**Background**

We sell pool equipment online, direct to private owners. Many of them clean by hand or fight a floating cable. We want a cordless tracked pool cleaning robot that cleans floor, walls and waterline unattended. It travels by parcel, and a return is a large, wet, dirty object, so owners should be able to put ordinary wear right at home.

**Goals**

- Cover 150 m² of floor twice on one charge, and run at least 90 minutes at full power.
- Hold 4 litres (4 kg) of wet leaves and water, and keep back grains of 0.2 mm.
- Climb the walls to the waterline.
- Be lifted out by one person. Full of water it may weigh 220 N, which the lifting point must carry. It should drain within 15 s.
- Let the owner change worn running and pumping parts with a screwdriver, without disturbing any sealed electrical space.

**Constraints**

- Volume: 30,000 a year.
- At most 540 mm long, 500 mm wide and 290 mm high; at most 12 kg dry.
- IP68 at 3 m depth (0.3 bar), in chlorinated water of 10 to 35 °C, with storage in the sun.
- Rated 22.2 V and 130 W. It must charge from our existing 25.5 V, 3 A charger.
- An 8.6 mm child's finger probe must not reach fast-turning parts.
- It must stop by itself within 10 s of leaving the water.
- It should survive a 100 mm drop onto a stone pool edge, landing on one corner.

**Design reasoning**

**What the pool asks for**

Three conditions size the robot.

- **Submerged:** it must be almost weightless to climb. I trim it to 370 g, or 3.6 N.
- **At 3 m:** the water presses on a 280 × 140 mm dry box cover with 0.03 N/mm² × 39,200 mm² = 1.2 kN.
- **At the edge:** it hangs full of water at 220 N. With the tail still on the ground, the handle takes 130 N.

**Arranging it inside 290 mm of height**

The dry box sits between the tracks and aft of the front axle, with the filter basket behind it. The two pumps stand either side of the battery and blow upward, so their jets press the robot down.

| Choice | Taken | Alternative | Why it loses |
|---|---|---|---|
| Pumps | two, beside the battery | one, above it | The 66 mm motor would start at the pack's top, z = 105. Its flange rises from 130 to 171, and the robot from 255 to 296 mm. |
| Dry space | one box | a can for each motor | Every can adds a cover seal and a wet cable with two entries. |
| Front wheel | 77 mm radius | 42 mm, like the rear | The brush's middle gear sits 48 mm below the axle. With that axle at 49 mm, its teeth would enter the floor. |
| Emptying | basket lifted out from above | hatch in the belly | The owner would have to turn over a wet robot of more than 10 kg. |
| Brush drive | geared from the wheels | its own motors | Each motor needs another sealed shaft. The price is a brush that stops when the wheels stop. |

The tracks run on wheels 340 mm apart. A step edge under mid-span carries 1.8 N per track, or 2.8 N with the jets' push. Against 37 N of tension the track sags 2.8 × 340 / (4 × 37) = 6 mm, and the inlet lip clears the floor by 10 mm. Suction adds to the sag; if the lip touches, the track needs more preload.

**Driving tracks and brush from one motor a side**

| Axis | Needs | Has |
|---|---|---|
| Tracks | 3.6 N of weight and ½ × 1,000 × 1.1 × 0.11 m² × (0.22 m/s)² = 3 N of drag | 1.5 N m × 54/17 × 0.9 = 4.3 N m a side, rated at 4.2; at 78 mm that is 54 N, or 108 N for both |
| Brush halves | drag of the fins, to be tested | at most 1.8 N m in a jam |
| Pumps | flow through a loaded mesh, to be tested | 0.14 N m at 2,770 rpm, about 41 W at each shaft |

The surplus serves the waterline, where each litre of hull out of the water adds 9.8 N. Grip will run out before torque.

A current limit of 1.2 A holds the motor to 1.8 N m. On the 12.75 mm pitch radius of the pinion that is 141 N at the teeth. Each pinion runs in its own bush in the chassis, which takes the side load near the teeth. The wheels run on plain bushes on 8 mm stainless axles.

**Keeping 3 m of water out**

Each motor carries a turned aluminium housing. It holds two lip seals true to the shaft and plugs through the box's wall or cover on an O-ring. The housing's wet nose also leads heat into the pool.

A plain 4 mm cover, simply supported, would sag about 0.11 × 0.03 × 140⁴ / (2,300 × 4³) = 9 mm, so it has ribs 9 mm high. What sag remains, and whether the seal bears it, has to be worked out. A threaded port allows every closed box to be leak-tested before its blind plug goes in.

The mode knob is read by a magnet through the panel and the button works through a membrane, so neither needs a sliding seal.

**Leading the dirt into the basket**

Water enters a 160 × 30 mm slot, rises through a flap and leaves through 180 micron mesh. A soft lip under the basket lies on the inlet riser, and the suction presses it on. The flap shuts when the pumps stop. The basket hangs on a ledge in the deck, so the lid carries no suction.

Outside the basket, six floor slots with silicone flaps beneath them drain the hull. Deep slats and six cross bars in each grille leave gaps of at most 7.0 mm. Round each pump inlet stand 20 bars, whose tips sit in the box cover.

**Battery, leads and sensors**

Six cells in series reach 25.2 V, which is the charger's 25.5 V less a diode's 0.3 V. The diode takes less as the current fades, so the main board must end the charge; the model has no such cut-off yet. Four in parallel give 10.2 Ah and 226 Wh.

Sonar, panel and charging leads leave the box through three sealed M12 sockets, and no plug fits another's socket. Motor leads stay inside, with loops that let the cover lift. Two electrodes low in the box's rear wall tell water from air.

**Materials and processes at 30,000 a year**

Moulding suits the shaped plastic pieces at this volume. It asks for draft, even walls and as few slides as possible.

| Pieces | Material | Process |
|---|---|---|
| Chassis, nose, shell, side, belly and front covers, lid, handle plate, plugs, grilles, button, knob and its disc | ASA, for sunlight | injection moulded |
| Dry box and cover; cradle | PC-ABS V0; ABS V0 | injection moulded |
| Drive wheels, idlers, middle and brush gears, brush support, latch | acetal | injection moulded |
| Pinions; impellers and hinge arms | PBT-GF30; PA6-GF30 | injection moulded |
| Brush cores and caps, pump guides | ABS | injection moulded |
| Basket and its cover, charging cap | PP | injection moulded, the basket over its mesh |
| Panel, light ring | PC | injection moulded |
| Tracks | EPDM round a woven ply | pressed |
| Brush sleeves, tether; basket lip | TPE | injection moulded; moulded on to the basket |
| Cord seals, membrane, inlet flap | silicone | moulded |
| Drain flaps and cap seal; battery pad and guide seals; mesh | silicone; foam; fabric | die-cut |
| Floats | closed-cell foam | moulded |
| Seal housings | aluminium 6061-T6 | turned, hard anodised |
| Axles; gear pins | stainless 316 | cold headed; cut from wire and knurled |
| Motor brackets | galvanised steel, in the dry | stamped |
| Latch spring | stainless 304 | coiled |
| Boards | FR4 | etched and assembled |

Motors, battery, shaft seals, bushes, connectors, sonar and screws are bought.

**Building it and opening it again**

1. Press axles and gear pins into the chassis and push in the gear bushes; add belly cover, nose and brush.
2. Fill, close and leak-test the dry box; add impellers and guides, and screw it in.
3. Fit gears, wheels, tracks and side covers.
4. Build the top, connect the three M12 plugs while it is held above, lower it and drive six screws from below.

The owner removes two plugs and two screws to free a side cover, then the track and wheels. The small gears then slide off by hand, and a screwdriver levers out their bushes, once these are of PET. A grille unsnaps, and the 56 mm impeller lifts through the 57.5 mm opening. The battery is a workshop job: the top comes off, then 16 box screws, and the leak test must be repeated.

**Check against the brief**

| Target | Verdict |
|---|---|
| 150 m² twice | to be tested: 0.22 m/s × 0.30 m × 6,240 s = 410 m² swept, so overlaps and turns may take a quarter |
| 90 minutes at full power | met at 130 W with a new, warm battery: 226 Wh / 130 W = 104 minutes; to be tested in 10 °C water; a worn pack misses it below 130 W × 1.5 h = 195 Wh, so its life has to be worked out |
| 4 L, 4 kg | volume met: 4.31 L less 0.28 L for chimney, flap and cover lip = 4.03 L; 4 kg on the two catches between basket and cover is to be tested |
| 0.2 mm grains | mesh met at 0.18 mm; missed by the leakage past the filter: the basket's soft lip closes a slit of 0.4 × 385 = 154 mm² round the inlet riser, but the deck's 7 mm air hole and its joints stay open, so the hole needs its own mesh and the joints a seal, and what still leaks is to be tested |
| Walls and waterline | to be tested |
| 220 N lift | to be tested; in the 130 N lift, with the shell tipping about its rear edge, each front shell screw takes 130 × 432 × 263 / 224,000 = 66 N |
| Drain in 15 s | to be tested |
| Owner repairs | met for tracks, wheels, pinions, middle gears, brush sleeves and impellers; missed for gear bushes, whose PA6 swells in water, and for shaft seals, which need the dry box opened. The middle gears slide off their pins, where pins with heads would lock them in. The bushes are keyed against turning and, when dry, squeezed by only 0.02 mm, so that 0.3 × 0.5 N/mm² × π × 16 × 4 = 30 N frees them, where a press fit of 0.1 mm would take about 190 N on a flange 1 mm thick. Soaked PA6 grows by about 2%, or 0.02 × 16 = 0.3 mm, and even at a third of its dry stiffness sits as tight as that press fit, so the bushes must be ordered in PET, which hardly swells. May the seals stay a workshop job? |
| Size | met: 483 × 444 × 255 mm |
| Mass | met as drawn: 10.9 of 12 kg; the stronger axles and seats must fit into the other 1.1 kg |
| IP68 at 3 m, 10 to 35 °C, chlorine and sun | to be tested |
| 22.2 V, 130 W, charger | 22.2 V met, charger only with the cut-off; 130 W not shown: at rated load the motors take (2 × 2.5 + 2 × 1) A × 22.2 V = 155 W, and short drive peaks reach 7.4 A × 22.2 V = 164 W, so the controller must slow the pumps |
| 8.6 mm probe | met at the grilles, not yet at the pump inlets, both to be tested with the probe pushed in: at the grilles six cross bars leave (57.5 − 6 × 1.4) / 7 = 7.0 mm, where five would leave 8.5 mm and only 0.1 mm for tolerance and bending; with the basket out, 20 bars round each pump inlet leave π × 64 / 20 − 2.2 = 7.9 mm, where 15 would leave 11 mm and let a child reach an impeller; the bars' tips have 0.2 mm of play in the box cover, which makes 8.3 mm at most, and 10 N sideways at mid-height bends a bar by 7 × 10 × 17.5³ / (768 × 2,300 × 2.1) = 0.1 mm, where about 2 N on each bar with a free end would let the probe in; two bent bars thus leave 8.5 mm, too near the limit, so 22 bars must come, with π × 64 / 22 − 2.2 = 6.9 mm |
| Stop out of water | to be tested; set to 1 s, or 5 s on a wall |
| 100 mm drop | missed: stopping 10.9 kg in 10 mm takes 107 N × 110 / 10 = 1,180 N on one wheel on average, and twice that, 2,360 N, at the peak of a springy stop; full of water, at 220 N, both double; a rear bearing is estimated to yield near 700 N and the front ones are built alike, so all four axles and their seats in the chassis must be reinforced, at some cost in mass, and each corner drop-tested |
| 30,000 a year | process choice suits it; not costed |

**Where it is weakest**

- **Wall grip.** At a friction of 0.7, holding 3.6 N needs 5.1 N of pressure, and climbing against 3 N of drag 9.4 N. An estimated 11.8 m³/h gives only 3.3 kg/s × 0.63 m/s = 2 N from the jets, and suction must supply the rest. Larger floats are the first remedy, a slower climb the second.
- **Filter leakage.** Without the basket's lip, about a tenth of the flow is estimated to pass the filter by. How much still does is to be tested.
- **Unbrushed strips.** There is a 10 mm gap between the brush halves and 66 mm beside each wall. The route, still to be written, must overlap its runs and meet the walls head-on.
- **Battery.** At 226 Wh it ships as dangerous goods, so parcels and owners' returns need a carrier that accepts them. Do you have one?
- **Chlorine.** The 304 latch spring may pit, and acetal ages. Both need a soak test.

The model that follows doesn't have the stronger axles and seats yet. Their diameters, and how much of the blow the side covers can take, have to be worked out, and they must be in before you order moulds. The model's gear bushes are still of PA6, and must be changed to PET before you order them. The model also lacks the 22 bars round each pump inlet, the air hole's mesh and the seal for the deck's joints, which must be in before you order moulds too.

design.py (build123d, millimetres) builds the pieces and their assembly, and ends with product, the parts list, where each made piece names the folder of its shop programs. Its other words: bodies: what moves as one, the first standing still; joins: how the copies of a body hold; joints: a tree, each at 0 in the pose drawn; after: joints that move first; holds_by: the pair that keeps a setting, or hand, or load; stops: copies that meet at the end of a range; couples: gears, screws, belts and cables; followers: pushed along until they touch; springs: their two ends; cables: drawn only; order: each copy with the way it comes from, and how far; show: about six seconds of the product at work; comes_out: pulls right out; slings: cloth or cord fast to two bodies; bends: pressed aside as the other moves; in_place: wound, tied or threaded where it sits; limbs: a latch, tab or flap that bends as part of its piece; yearly: how many are made in a year; spec: the ratings, loads, sizes and flows of such a product; lead: screwed in along its way; aside: pushed off its place meanwhile; drives: what moves each axis; tools: tool points with their payload. Part 1 of 4:

FILE: design.py
"""Cordless tracked pool cleaner. The nose points to -y, the front axle lies at y = 0, the tracks stand on z = 0."""
import functools
import math

from build123d import *


SIDES = (-1, 1)
CUT = Mode.SUBTRACT

# Running gear; places along an axle are distances from the middle plane
WHEELBASE, WHEEL_R, IDLER_R = 340, 77, 42
BELT, RIB_H, RIBS, RIB_ROOT, RIB_TOP, RIB_EDGE = 3.5, 3.5, 62, 12.5, 9, 2
TRACK_X, TRACK_W = 175, 42
LUGS, LUG_H, LUG_ROOT, LUG_TIP, LUG_FROM, LUG_W = 78, 5, 8.4, 5.6, 15.4, 22.2  # the lugs run between the wheels' rings and the side cover, with 0.4 to each
PLY_AT, PLY_T, PLY_W = 1, 0.5, 36  # the woven ply holds the track's length within 1.5 mm, wet or dry, and takes 80 N for 1% of stretch
PRELOAD = 0.8  # the track's inside is moulded so far within its wheels: stretched on by 5 mm, each run pulls with about 40 N
WHEEL_TEETH, IDLER_TEETH, WEB_X, WEB, HUB_L, HUB_D = 36, 20, 187, 3, 19, 16.5
AXLE_D, AXLE_X, AXLE_L, AXLE_HEAD_D, AXLE_HEAD_H, AXLE_TAP = 8, 159.4, 49, 12, 2.5, 10
AXLE_SEAT, AXLE_RUN_D, KNURL_L = 25, 7.85, 12
BUSH_D, BUSH_L, BUSH_FLANGE_D, BUSH_FLANGE = 10, 7.5, 15, 1
FRONT = Vector(0, WHEEL_R + BELT + RIB_H)  # (y, z) of each axis
REAR = Vector(WHEELBASE, IDLER_R + BELT + RIB_H)
SPAN = (REAR - FRONT).length
LEAN = math.degrees(math.asin((WHEEL_R - IDLER_R) / SPAN))
SLOPE = math.tan(math.radians(2 * LEAN))  # the top run's fall, which shoulder and handle follow

# Wet gears
MODULE, WHEEL_GEAR, PINION, GEAR_W, BACKLASH, GEAR_X = 1.5, 54, 17, 8, 0.3, 178.5
JOURNAL_D, PINION_HUB, BRUSH_HUB, HEX_AF, GEAR_PIN_D, GEAR_PIN_L = 13.9, 33, 32, 11, 6, 24
GEAR_BUSH_BORE, GEAR_BUSH_D, GEAR_BUSH_L, GEAR_BUSH_FLANGE_D, GEAR_BUSH_X, GEAR_BUSH_FLAT = 14, 16, 12, 22, 177.2, 9.5
MESH = MODULE * (WHEEL_GEAR + PINION) / 2
MOTOR_ANGLE = -15
MOTOR = FRONT + Vector(MESH, 0).rotate(Axis.Z, MOTOR_ANGLE)
BRUSH = Vector(-46, 47)
REACH = (BRUSH - FRONT).length
MIDDLE = FRONT + (BRUSH - FRONT).normalized().rotate(Axis.Z, math.degrees(math.acos((MESH**2 + REACH**2 - (MODULE * PINION) ** 2) / (2 * MESH * REACH)))) * MESH

# Brush
BRUSH_R, SLEEVE_R, FINS, FIN_ROOT, FIN_TIP, SLIT, SLIT_PITCH, SLIT_R = 47.7, 28, 16, 2.4, 1.3, 1.6, 25, 33  # the fins reach 0.7 under the tracks and bend on the floor
BRUSH_X, CORE_L, CORE_R0, CORE_R1, CORE_WALL, CORE_END, STUB_D, STUB_L = 2, 156.5, 24, 25.4, 2.4, 3, 10, 12
SUPPORT_T, SUPPORT_R = 3, 26.5
FLOOD_D, FLOOD_R = 6, 16.5
SUPPORT_FOOT, SUPPORT_KEEL, SUPPORT_SCREWS = (4.5, 27), 7, [(s * 7, 20) for s in SIDES]

# Side covers
COVER_X, COVER_H, COVER_WALL, COVER_GAP, COVER_EDGE = 213, 9, 2.8, 1, 6.5
FIELD_DEPTH, FIELD_INSET, FIELD_BANK, FIELD_BLEND, FIELD_ENDS = 4.2, 20, 4.5, 4, (187, 251)  # the band between the fields runs at 45 degrees: y + z of its edges
PLUG_D, PLUG_DEPTH, PLUG_CATCH, CUP_X = 32, 3, 9, 207.2
SHELL_PLUG_D, SHELL_PLUG = 22, Vector(32, 179)

# Chassis
WALL, FLOOR, TUB_X, TUB_DRAFT, TUB_REAR = 3, 16, 162.5, 0.6, 364
FRONT_WALL, WELL_R, RIM_X, FRONT_SPLIT, REAR_SPLIT, SPLIT_RAMP = -17, 49, 171, 150, 84, (20, 95)
CHEEK_X, CHEEK_DRAFT, LOBE, LOBE_R = 159.5, 0.6, Vector(-46, 49), 33
EARS = [(s * 171, y) for s in SIDES for y in (108, 190, 270)]  # a driver passes inside the tracks
FLANK_X, FLANK_RIB, FLANK_REACH, SONAR_SLOT = 176.5, 2.4, 58, 5
INLET_Y, INLET_W, INLET_L, RISER_TOP, RISER_LEAD = 222, 160, 30, 48, 5
DRAIN_X, DRAIN_Y, DRAIN_W, DRAIN_L, DRAIN_WAY, FLAP_T, FLAP_PEGS = 66, 300, 68, 26, 10, 1.5, 25
PLATE_Y, PLATE_T = (176, 280), 2.5
PLATE_SCREWS = [(x, y) for x in (-135, 0, 135) for y in (188, 258)]

# Upper shell: rows of (half width, front y, rear y, front radius, rear radius, z at y = 0, slope)
SHELL_WALL, DECK, SHOULDER, HANDLE_UNDER, HANDLE_TOP = 2.8, 211, 195, 175, 200.5
SKIRT = [(171.5, -91, 372, 58, 41, 100, SLOPE), (170, -72, 370, 57, 40, SHOULDER, SLOPE), (165, -65.5, 365.5, 52, 36, HANDLE_TOP, SLOPE)]
WAIST = [(163.4, -13, 364, 45, 37, 196, SLOPE), (160.4, -9, 362, 42, 38, 204.5, SLOPE / 2), (153.6, -1, 357, 38, 38, DECK, 0)]
SLOT_W, SLOT_L, SLOT_Y = 204, 30, -34
VENTS = [(s * x, y) for s in SIDES for x in (128.5, 139) for y in (-33, -40)]
HANDLE_SCREWS, HANDLE_SEAT = [(s * x, y) for s in SIDES for x, y in ((40, -60.5), (124, -53))], 193
HATCH_W, HATCH_L, HATCH_R, HATCH_WALL, CATCH_Y, CATCH_W, CATCH_Z = 236, 166, 22, 2.3, 343, 18, 202
AIR_HOLE, AIR_HOLE_D, BULKHEAD_Z, BULKHEAD_RIBS, BULKHEAD_RIB_PITCH = (0, 128), 7, 130, 5, 60

# Nose
NOSE_Y, NOSE_WALL, NOSE_LIP, NOSE_CREASE, NOSE_BULGE, NOSE_TOP = -37, 2.5, (-67, 97), (-60, 111), (-51.5, 130), (-38, 146)
SCOOP_W, SCOOP_Z, SCOOP_Y, RECESS_EDGE = (184, 204), 152, -20, 1
SONAR_Z, SONAR_D, SONAR_Y, HORN_D = 122, 20, -29, 41
NOSE_SCREWS = [(s * x, 144) for s in SIDES for x in (34, 148)]

# Trim: floats high in the front leave about 370 g on the tracks under water, most of it on the idlers, so that the nose rears up at a wall
FLOAT, FLOAT_X, FLOAT_Y, FLOAT_GRIP, POCKET_H = (44, 36, 58), 114, 23, 0.6, 14

# Black top: one crowned surface, split at the seam into front cover and lid
TOP_WALL, TOP_HALF, TOP_Y, TOP_CORNER, TOP_EDGE = 2.5, 153.8, (-0.4, 356.4), 38, 24
CROWN, CROWN_Y, CROWN_R_ACROSS, CROWN_R_ALONG, SEAM, SEAM_GAP = 233.3, 170, 1300, 2000, 160, 0.7
HUMP, HUMP_TOP, HUMP_REAR = [(212, 230.3, 15), (245, 234.8, 33), (290, 235, 44), (340, 234.6, 47.5), (372, 234.4, 49)], 234.5, 347.5  # rows of (y, top, half width of the top)
GRILLE_X, GRILLE_Y, GRILLE_R, GRILLE_RIM, GRILLE_TOP, SLATS, SLAT_T = 104, 122, 29.5, 4, 231.7, 4, 1.8
GRILLE_SEAT, GUARD_BARS, GUARD_PITCH, GUARD_H, TONGUE_ARC, TONGUE_L, TONGUE_SLIT, GRILLE_CATCH = 31.2, 6, 8.4, 5.5, 16, 14, 2, 3.2
TOP_SCREWS = [(s * x, y) for s in SIDES for x, y in ((126, 66), (38, 150), (62, 150))]
HINGE, ARM_X, ARM_T, ARM_R, ARM_W, ARM_HUB, ARM_FOOT, ARM_HEEL, ARM_SCREWS, LID_OPEN = Vector(120, 224.6), 50, 4, 49, 12, 8, 220, 166, (7.5, 196), 100
HINGE_PIN_D, HINGE_PIN_L, POCKET_W, POCKET_Y, POCKET_Z, SADDLE_X = 3, 16, 6.4, 102, 168, 4.85
LATCH_Z, LATCH_T, LATCH_TRAVEL, LATCH_FRONT, LATCH_HALF, LATCH_POSTS, SPRING_Z, SPRING_Y, SPRING_L = 214, 2.5, 4, 322, 30, (20, 335), 221.2, 315, 18
LATCH_TIP, LATCH_TIP_W, LATCH_SEAT_W = 272, 14, 8.3

# Control panel
PANEL_Y, PANEL_R, PANEL_X, PANEL_TOP, PANEL_WALL, PANEL_FLANGE = 50, 33, 76, 238, 2.5, 41
CONTROL_X, BUTTON_D, CAP_D, CAP_TOP, EYE_D, EYE_SLIT, KNOB_D, KNOB_TOP, RING_D, DISC_D = 78, 28, 32, 252, 21, 9, 48, 254, 44, 37
LAMPS = [(s * 38.5, 28) for s in SIDES]
KNOB_WEB, KNOB_PLAY, POST_D, MAGNET_R, PANEL_BOARD_Z = 245.5, 0.05, 7, 13, 226
DETENT_R, NOTCH_R, PLUNGER_D, PLUNGER_L, PLUNGER_GAP, BALL_D = 16, 1.05, 4, 9, 0.1, 2.5  # two balls in notches of 90 degrees hold the knob with about 0.25 N m
BUTTON_TRAVEL, SWITCH_H, COLLAR_Z, MEMBRANE_T, MEMBRANE_FREE = 1.3, 5, 231.6, 5, 6
PANEL_SCREWS = [(x, PANEL_Y + s * 37.6) for s in SIDES for x in (-72, -24, 24, 72)] + [(s * (PANEL_X + 37.6), PANEL_Y) for s in SIDES]
PANEL_BOARD, PANEL_BOARD_CORNER, PANEL_BOARD_X, LAMP_RING_R = (144, 54), 11, -24, 19.25
PANEL_BOARD_SCREWS = [(x, PANEL_Y + s * y) for s in SIDES for x, y in ((-90, 18.5), (-66, 18.5), (28, 21))]
SOCKET_D, NECK_D, CAP_BORE, CAP_PITCH, RIDGE, RIDGE_Z = 20, 23.8, 25.3, 3, 0.6, 241.7  # round thread 25 x 3 for the cap

# Dry box and what it holds
BOX_W, BOX_L, BOX_Y, BOX_FLOOR, BOX_TOP, BOX_WALL, BOX_FLANGE, BOX_CORNER = 280, 140, 86, 31, 140, 4, 12, 10
BOX_SCREWS = [(x, BOX_Y + s * 77) for s in SIDES for x in (-112, -56, 0, 56, 112)] + [(s * (BOX_W / 2 + 7), BOX_Y + y) for s in SIDES for y in (-58, 0, 58)]
BOX_FEET, BOX_RIBS, BOX_RIB_PITCH, BOX_RIB_H = [(s * 120, y) for s in SIDES for y in (50, 122)], 7, 33, 6
CORD_D, SEAL_D, SEAL_W, SHAFT_D, SHAFT_FLAT, PINION_FLATS = 3, 16, 5, 8, 7, 2
HOUSING_D, HOUSING_T, HOUSING_L, HOUSING_BORE, NOSE_D, PILOT_D, PILOT_L, SEAT_L = 34, 5, 20, 10, 21.9, 22.08, 2.7, 13.2
GROOVE_D, GROOVE_W, GROOVE_Z, O_RING, WALL_HOLE, COLLAR_L = 19.6, 2, 12.8, (19.5, 1.5), 22.05, 15.5  # the O-ring is squeezed by 18%
MOTOR_X, MOTOR_D, MOTOR_L, MOTOR_SHAFT, MOTOR_PCD, MOTOR_BOSS, MOTOR_PLUG, MOTOR_TAP, MOTOR_REST = 125, 36, 110.5, 32, 28, 22, (7.2, 4.5), 8, 45
BRACKET_T, BRACKET_W, BRACKET_UP, BRACKET_DOWN, BRACKET_FOOT, BRACKET_HOLES, BRACKET_SLOT, BRACKET_BORE = 1.5, 58, 20, 24, 16, (10, 23.5), 3.5, 22.2
PUMP_D, PUMP_L, PUMP_Z, PUMP_PCD, PUMP_BOSS, PUMP_SHAFT = 42, 66, 130, 54, 22, 54
IMPELLER_Z, IMPELLER_D, IMPELLER_HUB, IMPELLER_H, BLADES, BLADE_ARC, BLADE_RISE = 170, 56, 15, 18, 3, 96, 12
GUIDE_Z, GUIDE_TOP, GUIDE_R, GUIDE_WALL, GUIDE_PCD, GUIDE_EARS = 164, 204.8, 29, 2.2, 75, (180, 60, 300)
CAGE_BARS, CAGE_BAR, CAGE_H, CAGE_SEAT = 20, (2, 2.6), 19.5, 2.5
OUTLET_D, GUIDE_SEAL_D, GUIDE_SEAL_T = 57.5, 70, 5
PACK, PACK_Y, PAD_T = (150, 57, 70), 116, 5  # 24 cells 18650, three rows of eight
CRADLE_WALL, CRADLE_EAR_Z, CRADLE_SCREWS = 2.5, 45, [(s * 86, y) for s in SIDES for y in (100, 134)]
BOARD, BOARD_CORNER, BOARD_Z, BOARD_T = (156, 64), 3, 118, 1.6
BOARD_SCREWS = [(s * 64, PACK_Y + y) for s in SIDES for y in (-10, 22)]
PORTS, PORT_Y, PORT_D, PORT_TAIL = {"sonar": (-24, -90), "panel": (-72, 90), "charger": (44, -90)}, 42, 16, 19  # sealed M12 sockets in the cover: x, and the way that the plug points
PORT_FACE, PORT_REACH, PORT_BEND, PORT_ARM = 4, 8.5, 26, 29
DECK_GLANDS, TEST_PLUG, PANEL_PLUG_X = [(-38, PANEL_Y), (CONTROL_X, PANEL_Y)], (90, 56), 38  # panel and charging leads
ELECTRODES, ELECTRODE_Z, ELECTRODE_Y = (84, 102), 52, 146.5  # in the rear wall, where they stay under water while the nose is out of it
GLAND_D, GLAND_AF, GLAND_THREAD, GLAND_H, LEAD_D, WIRES_D = 12, 15, 8, 21, 4, 3
TEST_BOSS_D, TEST_BOSS_H = 20, 3  # threaded M12 x 1.5 for the blind plug, which is screwed in after the closed box's leak test
PLUGS = {"right pump": -69, "panel": -51.5, "sonar": -35, "right motor": -17, "battery": 0, "left motor": 17, "charger": 34, "electrodes": 52, "left pump": 69}  # along the main board's front edge

# Filter basket
BASKET_W, BASKET_L, BASKET_Y, BASKET_Z, BASKET_TOP, BASKET_WALL, BASKET_DRAFT, BASKET_RIM = 216, 153, 257.5, 30, 184, 2.4, 3, 4
CHIMNEY_TOP, FLARE, MESH_T, MESH_Z, WINDOWS = 70, 3, 0.5, (38, 180), (44, 38)
LEDGE, BASKET_GUIDE_TOP, FLAP_ROOT, FLAP_HINGE, FLAP_PAD = 181, 72, 212, 5, 4
GRIP_TOP, GRIP_W, GRIP_BAR, COVER_RIBS, HOOK_Z, HOOK_W, BARB, VENT_D = 226, 14, 6.5, 110, 197, 14, 1.5, 8


def tan(degrees):
    return math.tan(math.radians(degrees))


def bearing(a, b):
    """The direction from a to b in the side view, in degrees."""
    return math.degrees(math.atan2(b.Y - a.Y, b.X - a.X))


def axle(side, at, x=0, turn=0):
    """A place on a cross axis: its z points outward, its x along turn in the side view."""
    return Location(Plane((side * x, at.X, at.Y), x_dir=Vector(0, 1, 0).rotate(Axis.X, turn), z_dir=(side, 0, 0)))


class Turned(BasePartObject):
    """A body of revolution about z from its (r, z) corners."""

    def __init__(self, *corners, mode=Mode.ADD):
        super().__init__(Solid.revolve(Face(Wire.make_polygon([(r, 0, z) for r, z in corners])), 360, Axis.Z), mode=mode)


class Peg(Turned):
    """A round boss or cored hole from z = root to z = tip, d across at its tip."""

    def __init__(self, d, root, tip, draft=1.0, mode=Mode.ADD):
        super().__init__((0, root), (d / 2 + abs(tip - root) * tan(draft), root), (d / 2, tip), (0, tip), mode=mode)


class Bore(Peg):
    """A straight hole."""

    def __init__(self, d, z0, z1):
        super().__init__(d, z0, z1, 0, CUT)


class Pilot(Peg):
    """A cored hole for a thread-forming screw, 0.8 of its size at half depth."""

    def __init__(self, size, mouth, floor):
        super().__init__(0.8 * size - abs(floor - mouth) * tan(0.55), mouth, floor, 0.55, CUT)


def sector(degrees, *corners):
    """A part of a body of revolution, centred on +x."""
    return Solid.revolve(Face(Wire.make_polygon([(r, 0, z) for r, z in corners])), degrees, Axis.Z).rotate(Axis.Z, -degrees / 2)


def rounded(w, l, r, z):
    with BuildSketch(Plane.XY.offset(z)) as outline:
        if r >= l / 2 - 0.01:
            SlotOverall(w, l)
        elif r > 0:
            RectangleRounded(w, l, r)
        else:
            Rectangle(w, l)
    return outline.sketch.wire()


class Pad(BasePartObject):
    """A rib, block or pocket from z = root to z = tip, w by l with corners r at its root."""

    def __init__(self, w, l, root, tip, r=0.0, draft=1.0, mode=Mode.ADD):
        lean = abs(tip - root) * tan(draft)
        super().__init__(Solid.make_loft([rounded(w, l, r, root), rounded(w - 2 * lean, l - 2 * lean, r and r - lean, tip)], True), mode=mode)


def plan(half, y0, y1, r0, r1, z, slope=0.0):
    """A plan outline with round corners, on a plane that falls toward the rear."""
    k = math.hypot(1, slope)
    with BuildSketch(Plane((0, 0, z), x_dir=(1, 0, 0), z_dir=(0, slope, 1))) as outline:
        with Locations((0, (y0 + y1) / 2 * k)):
            Rectangle(2 * half, (y1 - y0) * k)
        fillet(outline.vertices().group_by(Axis.Y)[0], r0)
        fillet(outline.vertices().group_by(Axis.Y)[-1], r1)
    return outline.sketch.wire()


def inset(row, by, down=0.0):
    half, y0, y1, r0, r1, z, slope = row
    return half - by, y0 + by, y1 - by, r0 - by, r1 - by, z - down, slope


def stack(rows, ruled=True):
    return Solid.make_loft([plan(*row) for row in rows], ruled)


def across(corners, half):
    """A prism across the robot from its (y, z) corners; a corner with a third number is rounded, one in a list lies on an arc."""
    edges, points = [], [Vector(-half, c[0], c[1]) for c in corners]
    for k, corner in enumerate(corners):
        after = (k + 1) % len(corners)
        if isinstance(corner, list):
            edges.append(Edge.make_three_point_arc(points[k - 1], points[k], points[after]))
        elif not isinstance(corners[after], list):
            edges.append(Edge.make_line(points[k], points[after]))
    face = Face(Wire(edges))
    for corner, point in zip(corners, points):
        if len(corner) == 3:
            face = face.fillet_2d(corner[2], [face.vertices().sort_by_distance(point)[0]])
    return Solid.extrude(face, (2 * half, 0, 0))


def teardrop(grow):
    """The outline round both wheels, grown from the track's inside; x runs from the front axle to the rear one."""
    way, big, small = Vector(1, 0).rotate(Axis.Z, 90 - LEAN), WHEEL_R + grow, IDLER_R + grow
    a, b = way * big, Vector(SPAN, 0) + way * small
    c, d = Vector(b.X, -b.Y), Vector(a.X, -a.Y)
    return Wire([Edge.make_line(a, b), Edge.make_three_point_arc(b, (SPAN + small, 0), c), Edge.make_line(c, d), Edge.make_three_point_arc(d, (-big, 0), a)])


def along_track(count):
    """Even places on the track's inside, from its front apex; y points outward."""
    big, small, turn, places = WHEEL_R + BELT / 2, IDLER_R + BELT / 2, math.radians(90 + LEAN), []
    half = big * turn + WHEELBASE + small * (math.pi - turn)
    for k in range(count):
        s = 2 * half * k / count
        flip, s = (1, s) if s <= half else (-1, 2 * half - s)
        run = min(max(s - big * turn, 0), WHEELBASE)
        angle = 180 - math.degrees(s / big if run == 0 else turn + (s - big * turn - run) / small)
        point = Vector(SPAN * run / WHEELBASE, 0) + Vector(WHEEL_R + (IDLER_R - WHEEL_R) * run / WHEELBASE, 0).rotate(Axis.Z, angle)
        places.append(Location((point.X, flip * point.Y, 0), (0, 0, flip * angle - 90)))
    return places


def gear(teeth):
    """Involute teeth, 20 degrees, one of them centred on +x."""
    pitch = MODULE * teeth / 2
    base, root, tip = pitch * math.cos(math.radians(20)), pitch - 1.25 * MODULE, pitch + MODULE
    involute = lambda r: math.tan(math.acos(base / r)) - math.acos(base / r)
    half = lambda r: math.degrees((math.pi * MODULE - BACKLASH) / 4 / pitch + involute(pitch) - involute(max(r, base)))
    low, edges = max(base, root), []
    for k in range(teeth):
        at = lambda r, way, k=k: Vector(r, 0).rotate(Axis.Z, 360 * k / teeth + way * half(r))
        for way in SIDES:
            edges.append(Edge.make_three_point_arc(at(low, way), at((low + tip) / 2, way), at(tip, way)))
            if low > root:
                edges.append(Edge.make_line(at(root, way), at(low, way)))
        edges += [Edge.make_line(at(tip, -1), at(tip, 1)), Edge.make_line(at(root, 1), at(root, -1, k + 1))]
    return Face(Wire(edges))


def meshed(centre, teeth, turn, other):
    """The turn of a 17-tooth gear at other that puts it in mesh with the gear at centre."""
    line = bearing(centre, other)
    return line + 180 + (180 + (line - turn) * teeth) / PINION


def flatted(play=0.0, flats=1):
    """The section of the motors' shaft ends, 8 mm with one flat or two."""
    with BuildSketch() as section:
        Circle((SHAFT_D + play) / 2)
        with PolarLocations(SHAFT_FLAT + play / 2, flats):
            Rectangle(SHAFT_D, SHAFT_D, mode=CUT)
    return section.sketch


# ---------------------------------------------------------------- running gear
def make_track_ply():
    with BuildPart() as ply:
        extrude(Face(teardrop(PLY_AT + PLY_T), [teardrop(PLY_AT)]), PLY_W, dir=(0, 0, 1))
    return ply.part


def make_track():
    high = BELT + RIB_H
    with BuildSketch() as rib:
        Polygon((-RIB_ROOT / 2, BELT - 0.5), (RIB_ROOT / 2, BELT - 0.5), (RIB_TOP / 2, high), (-RIB_TOP / 2, high), align=None)
        fillet(rib.vertices().group_by(Axis.Y)[-1], RIB_EDGE)
    with BuildPart() as track:
        with BuildSketch():
            add(Face(teardrop(BELT)))
            with Locations(*along_track(RIBS)):
                add(rib.sketch)
        extrude(amount=TRACK_W)
        add(Solid.make_loft([Pos(0, 0, z) * teardrop(g) for z, g in ((0, BELT + 1), (4, high + 0.8), (TRACK_W - 4, high + 0.8), (TRACK_W, BELT + 1))], True), mode=Mode.INTERSECT)
        extrude(Face(teardrop(-PRELOAD)), TRACK_W, dir=(0, 0, 1), mode=CUT)
        extrude(Pos(0, 0, LUG_FROM + LUG_W) * Face(teardrop(0)), TRACK_W, dir=(0, 0, 1), mode=CUT)  # room for the side cover
        with BuildSketch(Plane.XY.offset(LUG_FROM)):  # drive lugs
            with Locations(*along_track(LUGS)):
                Polygon((-LUG_TIP / 2, -LUG_H), (LUG_TIP / 2, -LUG_H), (LUG_ROOT / 2, 0.2), (-LUG_ROOT / 2, 0.2), align=None)
        extrude(amount=LUG_W)
        add(make_track_ply(), mode=CUT)
    return track.part


def toothed_wheel(r, teeth, ribs):
    """Inboard a plain ring carries the track; outboard, teeth take its lugs. z = 0 is the web's inner face."""
    drum, wide = r - LUG_H - 0.6, COVER_X - 1.5 - WEB_X
    with BuildPart() as wheel:
        Turned((0, 0), (r - 2.9, 0), (r - 2.7, -10), (r - 0.2, -10), (r, 0), (r, WEB), (drum, WEB), (drum - 0.25, wide), (drum - 2.6, wide), (drum - 2.85, WEB),
               (HUB_D / 2 + 0.2, WEB), (HUB_D / 2, HUB_L), (0, HUB_L))
        tooth = lambda z, less: Wire.make_polygon([(x, y, z) for x, y in ((drum - 1, -2.4 + less), (r - 0.05 - less, -1.6 + less), (r - 0.05 - less, 1.6 - less), (drum - 1, 2.4 - less))])
        with PolarLocations(0, teeth, 180 / teeth):
            add(Solid.make_loft([tooth(WEB, 0), tooth(wide, 0.25)], True))
        with PolarLocations((drum - 1.5 + HUB_D / 2 - 1) / 2, ribs, 180 / ribs):
            Pad(drum - HUB_D / 2 - 0.5, 2.2, WEB, HUB_L - 2, draft=0.7)
        seat, deep = BUSH_D / 2, BUSH_L - BUSH_FLANGE + 0.2  # each end: lead-in, drafted mouth and land; boss and cover trap the bush by its flange
        half = [(seat + 0.35, 0), (seat + 0.05, 0.3), (seat, deep - 2.9), (seat, deep), (seat - 0.3, deep)]
        Turned((0, 0), *half, (seat - 0.35, HUB_L / 2), *[(r, HUB_L - z) for r, z in reversed(half)], (0, HUB_L), mode=CUT)
    return wheel.part


def make_drive_wheel():
    with BuildPart() as wheel:
        add(toothed_wheel(WHEEL_R, WHEEL_TEETH, 12))
        extrude(gear(WHEEL_GEAR), GEAR_W, dir=(0, 0, -1))
        Peg(MODULE * WHEEL_GEAR - 9.5, -GEAR_W, 0, mode=CUT)
    return wheel.part


def make_idler():
    return toothed_wheel(IDLER_R, IDLER_TEETH, 10)


def small_gear(hub):
    """17 teeth on a hollow journal that runs in a bush in the chassis wall; z = 0 is the teeth's inner face."""
    with BuildPart() as part:
        extrude(gear(PINION), GEAR_W, dir=(0, 0, 1))
        Peg(JOURNAL_D - 2 * hub * tan(0.6), 0, -hub, 0.6)
        Peg(16, GEAR_W, 2.5, mode=CUT)
    return part.part


def make_pinion():
    with BuildPart() as pinion:
        add(small_gear(PINION_HUB))
        Peg(3.2, 2.5, GEAR_W)  # the gate's stem
        Peg(5.4, -PINION_HUB, 0, 0.6, CUT)
        extrude(Pos(0, 0, -PINION_HUB) * flatted(0.04, PINION_FLATS), 14.5, mode=CUT)
        extrude(Pos(0, 0, 11.6 - PINION_HUB) * flatted(0.04, PINION_FLATS), -11.6, taper=-0.55, mode=CUT)
        Turned((0, -PINION_HUB), (SHAFT_D / 2 + 0.5, -PINION_HUB), (0, SHAFT_D / 2 + 0.5 - PINION_HUB), mode=CUT)
    return pinion.part


def make_brush_gear():
    journal = GEAR_X - CHEEK_X - 0.5
    with BuildPart() as part:
        add(small_gear(journal))
        with BuildSketch(Plane.XY.offset(-journal)):
            RegularPolygon(HEX_AF / 2, 6, major_radius=False)
        extrude(amount=journal - BRUSH_HUB, taper=0.6)
        Peg(6.6, GEAR_W, 2.5 - BRUSH_HUB, 0.8, CUT)
    return part.part


def make_middle_gear():
    """It slides on its pin, and the drive wheel's web keeps it there."""
    with BuildPart() as part:
        extrude(gear(PINION), GEAR_W, dir=(0, 0, 1))
        Turned((5.2, GEAR_W), (5.4, 2.5), (8.2, 2.5), (8.4, GEAR_W), mode=CUT)
        Bore(GEAR_PIN_D + 0.3, 0, GEAR_W)
    return part.part


def make_axle():
    """Knurled under its head, where it sits in the chassis; the wheel runs on its thinner end."""
    r, run, head = AXLE_D / 2, AXLE_RUN_D / 2, AXLE_HEAD_D / 2
    with BuildPart() as pin:
        Turned((0, -AXLE_HEAD_H), (head - 0.4, -AXLE_HEAD_H), (head, 0.4 - AXLE_HEAD_H), (head, 0), (r, 0), (r, AXLE_SEAT), (run, AXLE_SEAT + 0.5), (run, AXLE_L - 0.5), (run - 0.5, AXLE_L), (0, AXLE_L))
        Turned((0, AXLE_L), (2, AXLE_L), (2, AXLE_L - AXLE_TAP), (1.65, AXLE_L - AXLE_TAP), (1.65, AXLE_L - AXLE_TAP - 2), (0, AXLE_L - AXLE_TAP - 3), mode=CUT)  # M4
    return pin.part


def make_gear_pin():
    """Knurled at its point, where it sits in the chassis."""
    r = GEAR_PIN_D / 2
    with BuildPart() as pin:
        Turned((0, 0), (r - 0.6, 0), (r, 1), (r, GEAR_PIN_L - 0.5), (r - 0.5, GEAR_PIN_L), (0, GEAR_PIN_L))
    return pin.part


def field(end, way, grow):
    """A recessed field of the side cover in the side view, grown from its floor; way is -1 ahead of the band and 1 behind it."""
    with BuildSketch() as shape:
        add(Location(FRONT, -LEAN) * Face(teardrop(grow - FIELD_INSET - COVER_GAP)))
        with Locations(Location((end - way * grow * math.sqrt(2), 0), 45 if way < 0 else 225)):
            Rectangle(600, 900, align=(Align.MIN, Align.CENTER), mode=CUT)
        low, high = shape.vertices().sort_by(Axis((0, 0, 0), (-way, -way, 0)))[-2:].sort_by(Axis.Y)
        fillet(low, (7 if way < 0 else 22) + grow)
        fillet(shape.vertices().sort_by_distance(high)[0], (26 if way < 0 else 8) + grow)
    return shape.sketch.wire()


@functools.cache
def cover_body(wall=0.0):
    """The side cover's outside, or with wall the room in it; x and y are the side view's y and z."""
    top, bank = COVER_H - wall, FIELD_BANK / FIELD_DEPTH
    with BuildPart() as body:
        extrude(Location((FRONT.X, FRONT.Y, -bool(wall)), -LEAN) * Face(teardrop(-COVER_GAP - wall)), top + bool(wall), dir=(0, 0, 1), taper=2)
        fillet(body.edges().group_by(Axis.Z)[-1], COVER_EDGE - wall)
        for end, way in zip(FIELD_ENDS, SIDES):
            add(Solid.make_loft([Pos(0, 0, top - FIELD_DEPTH + rise) * field(end, way, wall * 0.4 + rise * bank) for rise in (0, FIELD_DEPTH + 0.5)], True), mode=CUT)
        if not wall:
            levels = body.faces().filter_by(Plane.XY).group_by(Axis.Z)
            fillet([e for wire in levels[-1][0].inner_wires() for e in wire.edges()] + levels[-2].edges(), FIELD_BLEND)
    return body.part


def make_left_cover():
    floor, cup = COVER_H - FIELD_DEPTH, CUP_X - COVER_X
    with BuildPart() as cover:
        add(cover_body())
        add(cover_body(COVER_WALL), mode=CUT)
        with Locations(FRONT, REAR):  # cups that take the axles' ends and screws
            Peg(PLUG_D + 3.6, floor - 1, cup)
            Bore(PLUG_D, floor - PLUG_DEPTH, COVER_H)
            Peg(PLUG_D - 2, floor, cup + 3.4, mode=CUT)
            Bore(AXLE_RUN_D + 0.2, cup, AXLE_X + AXLE_L - COVER_X)
            Bore(4.5, cup, floor)
            r, catch = PLUG_D / 2, floor - PLUG_CATCH
            with PolarLocations(0, 2):  # windows for the plug's hooks
                add(sector(30, (r - 2.4, floor), (r, floor), (r, catch), (r + 3, catch), (r + 3, cup), (r - 2.4, cup)), mode=CUT)
    return cover.part


def make_right_cover():
    right = mirror(make_left_cover(), Plane.XZ)
    with BuildPart() as cover:
        add(right)
    return cover.part


def plug(d):
    """A flush disc in a seat of diameter d; z = 0 is its face."""
    r = d / 2 - 0.08
    with BuildPart() as disc:
        Turned((0, 0), (r - 0.4, 0), (r, -0.4), (r + 0.02, 0.4 - PLUG_DEPTH), (r - 0.3, -PLUG_DEPTH), (r - 1.3, -PLUG_DEPTH), (r - 1.4, -2), (0, -2))
    return disc.part


def make_axle_plug():
    """Its hooks bend by 0.45; it is levered out at the notch."""
    r, catch, rim = PLUG_D / 2 - 0.06, -PLUG_CATCH, 0.4 - PLUG_DEPTH
    with BuildPart() as disc:
        add(plug(PLUG_D))
        with PolarLocations(0, 2, 90):
            add(sector(24, (r - 1.3, rim), (r, rim), (r + 0.06, catch - 0.05), (r + 0.55, catch - 0.05), (r + 0.56, catch - 0.45), (r - 0.3, catch - 2.3), (r - 0.9, catch - 2.3)))
        with Locations((r, 0)):
            Box(1.2, 3, 2 * PLUG_DEPTH, mode=CUT)
    return disc.part


def make_shell_plug():
    return plug(SHELL_PLUG_D - 0.15)  # room for the glue and the gate's stub


# ---------------------------------------------------------------- brush
def core_keys(play):
    bar = lambda r, z, w: Wire.make_polygon([(r - 1, -w, z), (r + 1.2 + play, -w, z), (r + 1.2 + play, w, z), (r - 1, w, z)])
    return Solid.make_loft([bar(CORE_R0, CORE_END, 0.9 + play), bar(CORE_R1, CORE_L - CORE_END, 2.3 + play)], True)


def slit_places(fin):
    """Along a fin; the slits of neighbouring fins are staggered."""
    return [CORE_END + SLIT_PITCH * (n + 1 - fin % 2 / 2) for n in range(5 + fin % 2)]


def make_brush_sleeve():
    top = CORE_L - CORE_END
    with BuildPart() as sleeve:
        with BuildSketch(Plane.XY.offset(CORE_END)):
            Circle(SLEEVE_R)
            with PolarLocations(0, FINS):
                Polygon((SLEEVE_R - 1, -FIN_ROOT / 2), (BRUSH_R, -FIN_TIP / 2), (BRUSH_R, FIN_TIP / 2), (SLEEVE_R - 1, FIN_ROOT / 2), align=None)
        extrude(amount=top - CORE_END)
        slits = [Rot(0, 0, 360 * k / FINS) * Pos(SLIT_R + 10, 0, z) for k in range(FINS) for z in slit_places(k)]
        with Locations(*slits):
            Box(20, 4, SLIT, mode=CUT)
        Turned((0, CORE_END), (CORE_R0 - 0.5, CORE_END), (CORE_R1 - 0.5, top), (0, top), mode=CUT)  # stretched over the core
        with PolarLocations(0, 4):
            add(core_keys(0.1), mode=CUT)
    return sleeve.part


def make_brush_core():
    top, inner = CORE_L - CORE_END, CORE_R1 - CORE_WALL
    with BuildPart() as core:
        Turned((0, STUB_L), (STUB_D / 2 + 0.15, STUB_L), (STUB_D / 2 + 0.3, 0.5), (STUB_D / 2 + 0.8, 0), (CORE_R0 - 0.6, 0), (CORE_R0 - 0.02, 0.8), (CORE_R0, CORE_END), (CORE_R1, top),
               (SLEEVE_R, top), (SLEEVE_R, CORE_L), (inner, CORE_L), (CORE_R0 - CORE_WALL - 0.02, 2.5), (STUB_D / 2 + 2.7, 2.5), (STUB_D / 2 + 2.4, STUB_L + 2.4), (0, STUB_L + 2.4))
        with PolarLocations(0, 4):  # keys for the sleeve
            add(core_keys(0))
        with PolarLocations(inner, 2, 45):  # notches for the cap's lugs
            Pad(4, 6.2, CORE_L, CORE_L - 1.5, draft=0, mode=CUT)
        with PolarLocations(FLOOD_R, 3, 60):  # the core floods and drains
            Bore(FLOOD_D, 0, 2.5)
    return core.part


def make_brush_cap():
    r = CORE_R1 - CORE_WALL - 0.08
    with BuildPart() as cap:
        Turned((0, 0), (r, 0), (r - 0.07, -6), (r - 0.5, -6.5), (r - 2, -6.5), (r - 2.2, -2.5), (8.6, -2.5), (8.4, -13), (0, -13))
        with PolarLocations(r, 2, 45):
            Pad(3.6, 6, 0, -1.5, draft=0)
        with BuildSketch():
            RegularPolygon(HEX_AF / 2 + 0.15, 6, major_radius=False)
        extrude(amount=-13, taper=0.6, mode=CUT)
        with PolarLocations(FLOOD_R, 3, 60):
            Bore(FLOOD_D, -2.5, 0)
    return cap.part


def make_brush_support():
    """Its back bears on the chassis' front wall, and its foot, stiffened by a keel, under the floor."""
    foot, (heel, toe), wall = FLOOR - 3, SUPPORT_FOOT, BRUSH.X + WELL_R + 0.9
    with BuildPart() as support:
        add(across([(BRUSH.X, BRUSH.Y - SUPPORT_R), (-6, SUPPORT_KEEL), (10, SUPPORT_KEEL), (toe - 1, foot), (toe - 1, FLOOR), (wall, FLOOR), (wall - 0.8, BRUSH.Y - 6), (BRUSH.X, BRUSH.Y + 10)], SUPPORT_T / 2))
        with Locations(axle(1, BRUSH)):
            Cylinder(SUPPORT_R, SUPPORT_T)
        with Locations(*[axle(s, BRUSH) for s in SIDES]):  # stubs that the brush halves run on
            Peg(STUB_D - 0.2, 0, BRUSH_X + STUB_L - 1, 0.6)
            Peg(5, BRUSH_X + STUB_L, SUPPORT_T / 2, mode=CUT)
        section = lambda x, y0, y1, z: Wire.make_polygon([(x, y0, FLOOR), (x, y1, FLOOR), (x, y1, z), (x, y0, z)])
        add(Solid.make_loft([section(-12, heel, toe, foot + 0.05), section(0, -8, toe + 0.2, foot - 0.07), section(12, heel, toe, foot + 0.05)], True))
        with Locations(*SUPPORT_SCREWS):
            Bore(3.8, foot - 1, FLOOR)
    return support.part


# ---------------------------------------------------------------- chassis and nose
def tub(wall=0.0, top=FRONT_SPLIT + 20):
    """The chassis' outside, or with wall the room in it."""
    rows = [(TUB_X + rise * tan(TUB_DRAFT), -90, TUB_REAR + rise * tan(3.4), 8, 19 + rise * tan(TUB_DRAFT), FLOOR + rise, 0) for rise in (-10, top)]
    r, face, lean = WELL_R + wall * 2.5 / WALL, FRONT_WALL + wall * 1.15, wall / WALL
    crest = (face, BRUSH.Y + math.sqrt(r * r - (face - BRUSH.X) ** 2))
    side = [(face - 0.9 * lean, top), crest, [BRUSH.X + r * math.cos(0.5), BRUSH.Y + r * math.sin(0.5)], (BRUSH.X + r, BRUSH.Y), (BRUSH.X + r + 1, FLOOR + wall),
            (TUB_REAR - 5 - wall, FLOOR + wall, 22 - wall), (TUB_REAR + 14 - wall, FLOOR + 40 + wall), (TUB_REAR + 14, top)]
    return stack([inset(row, wall) for row in rows]) & across(side, 200)


def gusset(side, y, root, *rows):
    """A rib across the robot that stands out from x = root; rows of (z, x of its edge, thickness)."""
    return Solid.make_loft([Wire.make_polygon([(side * x, y + k * t / 2, z) for x, k in ((root, -1), (edge, -1), (edge, 1), (root, 1))]) for z, edge, t in rows], True)


def split_line(grow=0.0):
    """The parting of chassis and shell, hidden by the tracks, from the front wall back."""
    return [(SPLIT_RAMP[0], FRONT_SPLIT + grow), (SPLIT_RAMP[1], REAR_SPLIT + grow), (420, REAR_SPLIT + grow)]


def between_cheeks():
    """The brush well: it widens toward the front."""
    wide = CHEEK_X + 130 * tan(CHEEK_DRAFT)
    return Solid.extrude(Face(Wire.make_polygon([(-CHEEK_X, 10, 0), (CHEEK_X, 10, 0), (wide, -120, 0), (-wide, -120, 0)])), (0, 0, 200))


def side_rim(by):
    """The outline of the cheek's rim, in the side view."""
    with BuildSketch() as rim:
        with Locations(FRONT):
            Circle(WHEEL_R - by)
        Polygon((0, FLOOR), (SPLIT_RAMP[1] + 4 + 2 * by, FLOOR), (SPLIT_RAMP[1] + 4 + 2 * by, FRONT_SPLIT), (0, FRONT_SPLIT), align=None)
        Polygon((-99, FLOOR + by), (120, FLOOR + by), (120, REAR_SPLIT - by), (SPLIT_RAMP[1] - 0.4 * by, REAR_SPLIT - by), (SPLIT_RAMP[0] - 0.4 * by, FRONT_SPLIT - by), (-99, FRONT_SPLIT - by),
                align=None, mode=Mode.INTERSECT)
    return rim.sketch


def cheek():
    """The left side's front: cheek plate and rim."""
    with BuildPart() as side:
        with BuildSketch(Plane.YZ.offset(CHEEK_X - 1)):
            with Locations(FRONT):
                Circle(WHEEL_R)
            with Locations(LOBE):
                Circle(LOBE_R)
            Polygon((-99, FLOOR), (7, FLOOR), (7, FRONT_SPLIT), (-99, FRONT_SPLIT), align=None, mode=Mode.INTERSECT)
        extrude(amount=4)
        add(tub(WALL / 2), mode=CUT)
        add(between_cheeks(), mode=CUT)
        root = TUB_X - 0.6
        extrude(Plane.YZ.offset(root) * side_rim(0), RIM_X - root, dir=(1, 0, 0), taper=0.7)
        extrude(Plane.YZ.offset(TUB_X + 1) * side_rim(WALL), 20, dir=(1, 0, 0), taper=-0.7, mode=CUT)
        with Locations((TUB_X + 20, 60, FLOOR)):
            Box(40, 100, 2 * REAR_SPLIT - 2 * FLOOR - 2 * WALL, mode=CUT)
    return side.part


def flank_rib(*rows):
    """A straight rib on the left flank; rows of (place in the side view, x of its edge)."""
    root, side = TUB_X - 1, (rows[-1][0] - rows[0][0]).normalized().rotate(Axis.Z, 90)
    corner = lambda at, x, k: (x, *tuple(at + side * k * (FLANK_RIB / 2 - (x - root) * tan(0.7)))[:2])
    return Solid.make_loft([Wire.make_polygon([corner(at, x, k) for x, k in ((root, -1), (edge, -1), (edge, 1), (root, 1))]) for at, edge in rows], True)


def flank_ribs():
    """Behind the wheels, they tie the bearings to each other, to the rim and to the floor."""
    toward = lambda at, angle, far: at + Vector(far, 0).rotate(Axis.Z, angle)
    spoke = lambda at, angle, far, edge: flank_rib((at, WEB_X - 2), (toward(at, angle, 30), FLANK_X), (toward(at, angle, far), edge))
    rim, wall, line = RIM_X - 0.5, TUB_X + 2, bearing(BRUSH, MIDDLE)
    return [*[spoke(FRONT, angle, far, rim) for angle, far in ((45, 61.5), (100, 65.5), (160, 75.5), (295, 74))],
            *[spoke(FRONT, bearing(FRONT, at), MESH, FLANK_X) for at in (MOTOR, MIDDLE)],
            flank_rib((BRUSH, FLANK_X), (MIDDLE, FLANK_X), (toward(MIDDLE, line, 41), rim)),
            *[flank_rib((at, FLANK_X), (toward(at, angle, far), edge)) for at, angle, far, edge in (
                (MIDDLE, bearing(FRONT, MIDDLE), 20.5, rim), (BRUSH, bearing(FRONT, BRUSH), 16.5, rim), (BRUSH, 90, 53, rim), (MOTOR, 60, 31, rim), (MOTOR, MOTOR_ANGLE, 42, wall), (MOTOR, 270, 53, rim))],
            *[spoke(REAR, angle, far, edge) for angle, far, edge in ((90, 33, RIM_X - 1), (135, 46, rim), (180, FLANK_REACH, wall), (225, 45, rim), (270, 32.5, rim))]]


def basket_guide(way):
    """A ramp that leads the basket's foot to the riser; x points away from the basket's middle."""
    x = basket_size(BASKET_Z)[way] / 2 + 1
    rows = ((FLOOR + WALL, x - 0.5, x + 15, 2.4), (BASKET_Z + 14, x + 0.7, x + 13.5, 1.95), (BASKET_GUIDE_TOP, x + 10, x + 11.5, 1.45))
    return Solid.make_loft([Pos((a + b) / 2, 0) * rounded(b - a, t, 0, z) for z, a, b, t in rows], True)

@functools.cache
def make_chassis():
    left = cheek() + flank_ribs()
    with BuildPart() as chassis:
        add([tub(), left, left.mirror(Plane.YZ)])
        flange = stack([(RIM_X, 0, 371, 5, 40, z, 0) for z in (REAR_SPLIT - WALL, REAR_SPLIT)])
        add(flange & across([(SPLIT_RAMP[1], 0), (400, 0), (400, 99), (SPLIT_RAMP[1], 99)], 200))
        add(tub(WALL), mode=CUT)
        add(across([(-99, FRONT_SPLIT), *split_line(), (420, 200), (-99, 200)], 200), mode=CUT)
        for x, y in EARS:
            with Locations((x - math.copysign(2, x), y)):
                Pad(14, 14, REAR_SPLIT, REAR_SPLIT - WALL, 3, 0)
            add([gusset(math.copysign(1, x), y + k * 5.1, TUB_X - 1, (REAR_SPLIT - WALL, abs(x) + 3.5, 2.5), (REAR_SPLIT - 38, TUB_X, 1.7)) for k in SIDES])  # they carry the robot when it is lifted
        with Locations(*EARS):
            Bore(3.9, REAR_SPLIT - WALL, REAR_SPLIT)
        with Locations(*[(s * 165.8, 210) for s in SIDES]):  # tongues that centre the shell
            Pad(2.4, 200, REAR_SPLIT, REAR_SPLIT + 3, draft=8)
        for s in SIDES:  # bearings of wheels and gears
            for at in (FRONT, REAR):
                pad = [(AXLE_X - (at.Y - FLOOR) * tan(TUB_DRAFT), FLOOR), (AXLE_X, at.Y - 7), (AXLE_X, at.Y + 7), (TUB_X - 1, at.Y + 7), (TUB_X - 1, FLOOR)]
                add(Solid.extrude(Face(Wire.make_polygon([(s * x, at.X - 6.5, z) for x, z in pad])), (0, 13, 0)) & tub(WALL / 2))
                with Locations(axle(s, at)):
                    Peg(14.5, TUB_X - 1, WEB_X - BUSH_FLANGE - 0.3)
                    Turned((0, AXLE_X), (AXLE_D / 2 + 0.3, AXLE_X), (AXLE_D / 2 - 0.04, AXLE_X + 0.5), (AXLE_D / 2 - 0.04, WEB_X), (0, WEB_X), mode=CUT)
            with Locations(axle(s, MOTOR), axle(s, BRUSH)):
                r, end = GEAR_BUSH_D / 2, GEAR_BUSH_X - GEAR_BUSH_L + BUSH_FLANGE - 0.2
                Peg(GEAR_BUSH_FLANGE_D - 0.5, TUB_X - 1, GEAR_BUSH_X)
                with Locations((GEAR_BUSH_FLAT + 1.6, 0)):  # key for the flat on the bush's flange
                    Pad(3.4, 8, TUB_X - 1, GEAR_BUSH_X + BUSH_FLANGE - 0.1)
                with Locations((-11.5, 0)):  # here a screwdriver levers the bush out
                    Pad(5, 4, GEAR_BUSH_X, GEAR_BUSH_X - 2, mode=CUT)
                Turned((0, GEAR_BUSH_X), (r + 0.4, GEAR_BUSH_X), (r + 0.05, GEAR_BUSH_X - 0.6), (r + 0.01, end + 2.9), (r + 0.01, end), (r - 0.4, end), (r - 0.5, AXLE_X - 2), (0, AXLE_X - 2), mode=CUT)
            with Locations(axle(s, MIDDLE)):
                Peg(GEAR_PIN_D + 5.5, TUB_X - 1, GEAR_X - 0.3)
                Bore(GEAR_PIN_D - 0.08, GEAR_X + GEAR_W - GEAR_PIN_L, GEAR_X)
        with Locations(*[Location((x, 0, z), (90, 0, 0)) for x, z in NOSE_SCREWS]):
            Bore(3.9, 10, -FRONT_WALL)
        with Locations(Location((0, 0, SONAR_Z), (90, 0, 0))):
            Bore(10, 10, -FRONT_WALL)
            with Locations((0, (FRONT_SPLIT - SONAR_Z) / 2)):  # the sonar's lead is laid in from above
                Pad(SONAR_SLOT, FRONT_SPLIT - SONAR_Z, 10, -FRONT_WALL, draft=0, mode=CUT)
        top = FLOOR + WALL
        with Locations((0, INLET_Y)):  # riser into the basket
            Pad(INLET_W + 4.8, INLET_L + 4.8, RISER_TOP - RISER_LEAD, top, 9.7, -1)
            Pad(INLET_W + 4.8, INLET_L + 4.8, RISER_TOP - RISER_LEAD, RISER_TOP, 9.7, 20)
            Pad(INLET_W, INLET_L, FLOOR, RISER_TOP, 7.3, mode=CUT)
        with Locations(*[(s * DRAIN_X + x, DRAIN_Y) for s in SIDES for x in (-DRAIN_W / 3 - 1, 0, DRAIN_W / 3 + 1)]):  # drain slots
            Pad(DRAIN_W / 3 - 2, DRAIN_L, top, FLOOR, 3, 0, CUT)
        with Locations(*[(s * DRAIN_X + x, PLATE_Y[1] - 6) for s in SIDES for x in (-FLAP_PEGS, FLAP_PEGS)]):
            Bore(3.4, FLOOR, top)
        with Locations((0, BASKET_Y)), PolarLocations(0, 2):  # they meet the basket at the posts between its windows
            add([Pos(0, k * WINDOWS[1] / 2) * basket_guide(0) for k in SIDES])
            add([Pos(k * WINDOWS[0], 0) * Rot(0, 0, 90) * basket_guide(1) for k in SIDES])
        with Locations((0, 160)):  # floor rib behind the dry box; the water runs past its ends to the drains
            Pad(2 * (TUB_X - WALL - DRAIN_WAY), 2.2, top, BOX_FLOOR - 3)
        with Locations(*BOX_FEET):
            Turned((4.4, top), (6.6, top), (6.4, top + 3), (4.9, top + 3))
            Bore(3.9, FLOOR, top)
        with Locations(*PLATE_SCREWS, *SUPPORT_SCREWS):
            Peg(7.2, top, BASKET_Z - 1)
            Pilot(3.5, FLOOR, BASKET_Z - 2.6)
    return chassis.part


def nose_body(wall=0.0):
    """The nose's outside, or with wall the room in it; it is open to the rear and at its ends."""
    rear, top = FRONT_WALL + 2 * bool(wall), HANDLE_UNDER - SLOPE * (NOSE_Y + NOSE_WALL) - 0.3 + 10 * bool(wall)
    shift = lambda p, down=0.0: (p[0] + wall, p[1] - down * wall)
    side = [(rear, NOSE_LIP[1] - 1 + wall), shift(NOSE_LIP, -1), shift(NOSE_CREASE, 0.45), list(shift(NOSE_BULGE, 0.55)), shift(NOSE_TOP, 0.3), (NOSE_Y + wall, NOSE_TOP[1] + 4), (NOSE_Y + wall, top), (rear, top)]
    if wall:
        side[1] = (NOSE_LIP[0] + 1.65 * wall, side[1][1])
    return across(side, CHEEK_X + 10 * bool(wall))


def scoop(grow):
    """The finger recess under the handle's slot."""
    def section(y, more):
        with BuildSketch(Plane.XZ.offset(-y)) as shape:
            g = grow + more
            Polygon((-SCOOP_W[0] / 2 - g, SCOOP_Z - g), (SCOOP_W[0] / 2 + g, SCOOP_Z - g), (SCOOP_W[1] / 2 + g, SCOOP_Z + 14), (SCOOP_W[1] / 2 + g, 200), (-SCOOP_W[1] / 2 - g, 200), (-SCOOP_W[1] / 2 - g, SCOOP_Z + 14), align=None)
            fillet(shape.vertices().group_by(Axis.Y)[0], 3 + g)
        return shape.sketch.wire()
    return Solid.make_loft([section(NOSE_Y + (0.5 if grow else -1), 0), section(SCOOP_Y + grow, -0.7)], True)


def horn(grow):
    """The sonar's recess, along -y from the sonar's face."""
    with BuildPart() as cone:
        with Locations(Location((0, 0, SONAR_Z), (90, 0, 0))):
            Turned((0, -SONAR_Y - grow / 2), (SONAR_D / 2 + 0.6 + grow, -SONAR_Y - grow / 2), (HORN_D / 2 + 2.5 + grow, 70), (0, 70))
    return cone.part


@functools.cache
def make_nose():
    with BuildPart() as nose:
        add(nose_body())
        add(nose_body(NOSE_WALL), mode=CUT)
        with BuildSketch(Plane.XZ.offset(-NOSE_Y)):  # over the cheeks the wall runs out to the shell
            Polygon((-166.1, FRONT_SPLIT + 0.4), (166.1, FRONT_SPLIT + 0.4), (163.8, HANDLE_UNDER + 6.8), (-163.8, HANDLE_UNDER + 6.8), align=None)
        extrude(amount=-NOSE_WALL)
        inside = nose_body(NOSE_WALL / 2)
        add(scoop(NOSE_WALL))
        add(horn(NOSE_WALL) & inside)
        with BuildPart(mode=Mode.PRIVATE) as bosses:
            with Locations(*[Location((x, 0, z), (90, 0, 0)) for x, z in NOSE_SCREWS]):
                Peg(7.2, 50, -FRONT_WALL)
            with Locations(Location((0, 0, SONAR_Z), (90, 0, 0))):
                Peg(SONAR_D + 4.6, -SONAR_Y, 2 - FRONT_WALL)
            add(inside, mode=Mode.INTERSECT)
        add(bosses.part)
        for x, z in NOSE_SCREWS:  # webs from the outer bosses back the wall under the handle
            if abs(x) > SCOOP_W[1] / 2:
                web = lambda y, t, top: Wire.make_polygon([(x + k * t / 2, y, h) for k, h in ((-1, z), (1, z), (1, top), (-1, top))])
                add(Solid.make_loft([web(NOSE_Y + NOSE_WALL / 2, 1.8, HANDLE_UNDER + 4), web(FRONT_WALL - 0.5, 1.3, FRONT_SPLIT)], True))
        add([scoop(0), horn(0)], mode=CUT)
        add(across([(-60, HANDLE_UNDER + 60 * SLOPE - 0.3), (0, HANDLE_UNDER - 0.3), (0, 220), (-60, 220)], 200), mode=CUT)
        face = nose_body().shell()
        for recess in (scoop(0).shell(), horn(0).shell()):
            fillet(nose.edges().filter_by(lambda e: e.length > 1 and all(s.distance_to(e @ 0.5) < 0.01 for s in (face, recess))), RECESS_EDGE)
        with Locations(*[Location((x, 0, z), (90, 0, 0)) for x, z in NOSE_SCREWS]):
            Pilot(3.5, -FRONT_WALL, 37)
        with Locations(Location((0, 0, SONAR_Z), (90, 0, 0))):
            Peg(SONAR_D + 0.2, -FRONT_WALL, -SONAR_Y, mode=CUT)
    return nose.part


def make_float():
    """Closed-cell foam; z = 0 lies under the deck."""
    with BuildPart() as foam:
        Pad(*FLOAT[:2], 0, -FLOAT[2], 5)
    return foam.part


def make_bottom_cover():
    under = FLOOR - PLATE_T
    with BuildPart() as plate:
        with Locations((0, sum(PLATE_Y) / 2)):
            Pad(300, PLATE_Y[1] - PLATE_Y[0], FLOOR, under, 12, 2)
        with Locations((0, INLET_Y)):  # the lip that speeds the water up over the floor
            Pad(INLET_W + 15, INLET_L + 15, under, under - 3.5, 14.8, 25)
            Pad(INLET_W + 6.5, INLET_L + 6.5, under - 3.5, FLOOR, 10.5, 28, CUT)
        with Locations(*[(s * DRAIN_X, PLATE_Y[1]) for s in SIDES]):
            Pad(DRAIN_W + 13, 24.6, FLOOR, FLOOR - FLAP_T + 0.25, draft=0, mode=CUT)
        with Locations(*[(s * DRAIN_X + x, PLATE_Y[1] - 6) for s in SIDES for x in (-FLAP_PEGS, FLAP_PEGS)]):
            Peg(3, FLOOR - FLAP_T, FLOOR + 2)
        with Locations(*PLATE_SCREWS):
            Bore(3.9, under, FLOOR)
    return plate.part


def make_drain_flap():  # its origin lies between the pegs
    with BuildPart() as flap:
        with BuildSketch():
            with Locations((0, 19.5)):
                RectangleRounded(DRAIN_W + 12, 51, 4)
            with GridLocations(2 * FLAP_PEGS, 1, 2, 1):
                Circle(1.6, mode=CUT)
        extrude(amount=FLAP_T)
    return flap.part


# ---------------------------------------------------------------- shell and handle
@functools.cache
def shell_body(wall=0.0):
    down = wall * 0.93
    skirt = [inset(SKIRT[0], wall, 2 * wall), inset(SKIRT[1], wall, wall * 0.4), inset(SKIRT[2], wall * 0.5, down)]
    band = stack(skirt)
    if not wall:
        band = band.fillet(2.5, [e for e in band.edges() if min((e @ t).Z + SLOPE * (e @ t).Y for t in (0, 1)) > SHOULDER - 0.1 and abs((e @ 0 - e @ 1).dot(Vector(0, SLOPE, 1))) < 0.01])
    return band + stack([inset(row, wall * (1, 1, 0.6)[k], (down, down * 0.6, wall)[k]) for k, row in enumerate(WAIST)], False)


def under_shell():
    """All that lies under the shell's rim: the handle's underside runs into the parting from the chassis."""
    edge = NOSE_Y - 1.5
    return across([(-130, HANDLE_UNDER + 130 * SLOPE), (edge, HANDLE_UNDER - edge * SLOPE, 21), (edge + 1.5, FRONT_SPLIT), *split_line(), (420, 0), (-130, 0)], 230)


def hand_slot(grow, low=HANDLE_UNDER - 10):
    with BuildPart() as slot:
        with Locations((0, SLOT_Y)):
            Pad(SLOT_W + 2 * grow, SLOT_L + 2 * grow, 215, low, SLOT_L / 2 + grow, 1.5)
    return slot.part


def over_handle_plate(lift=2.6):
    return across([(-130, HANDLE_UNDER + lift + 130 * SLOPE), (0, HANDLE_UNDER + lift), (0, 260), (-130, 260)], 200)
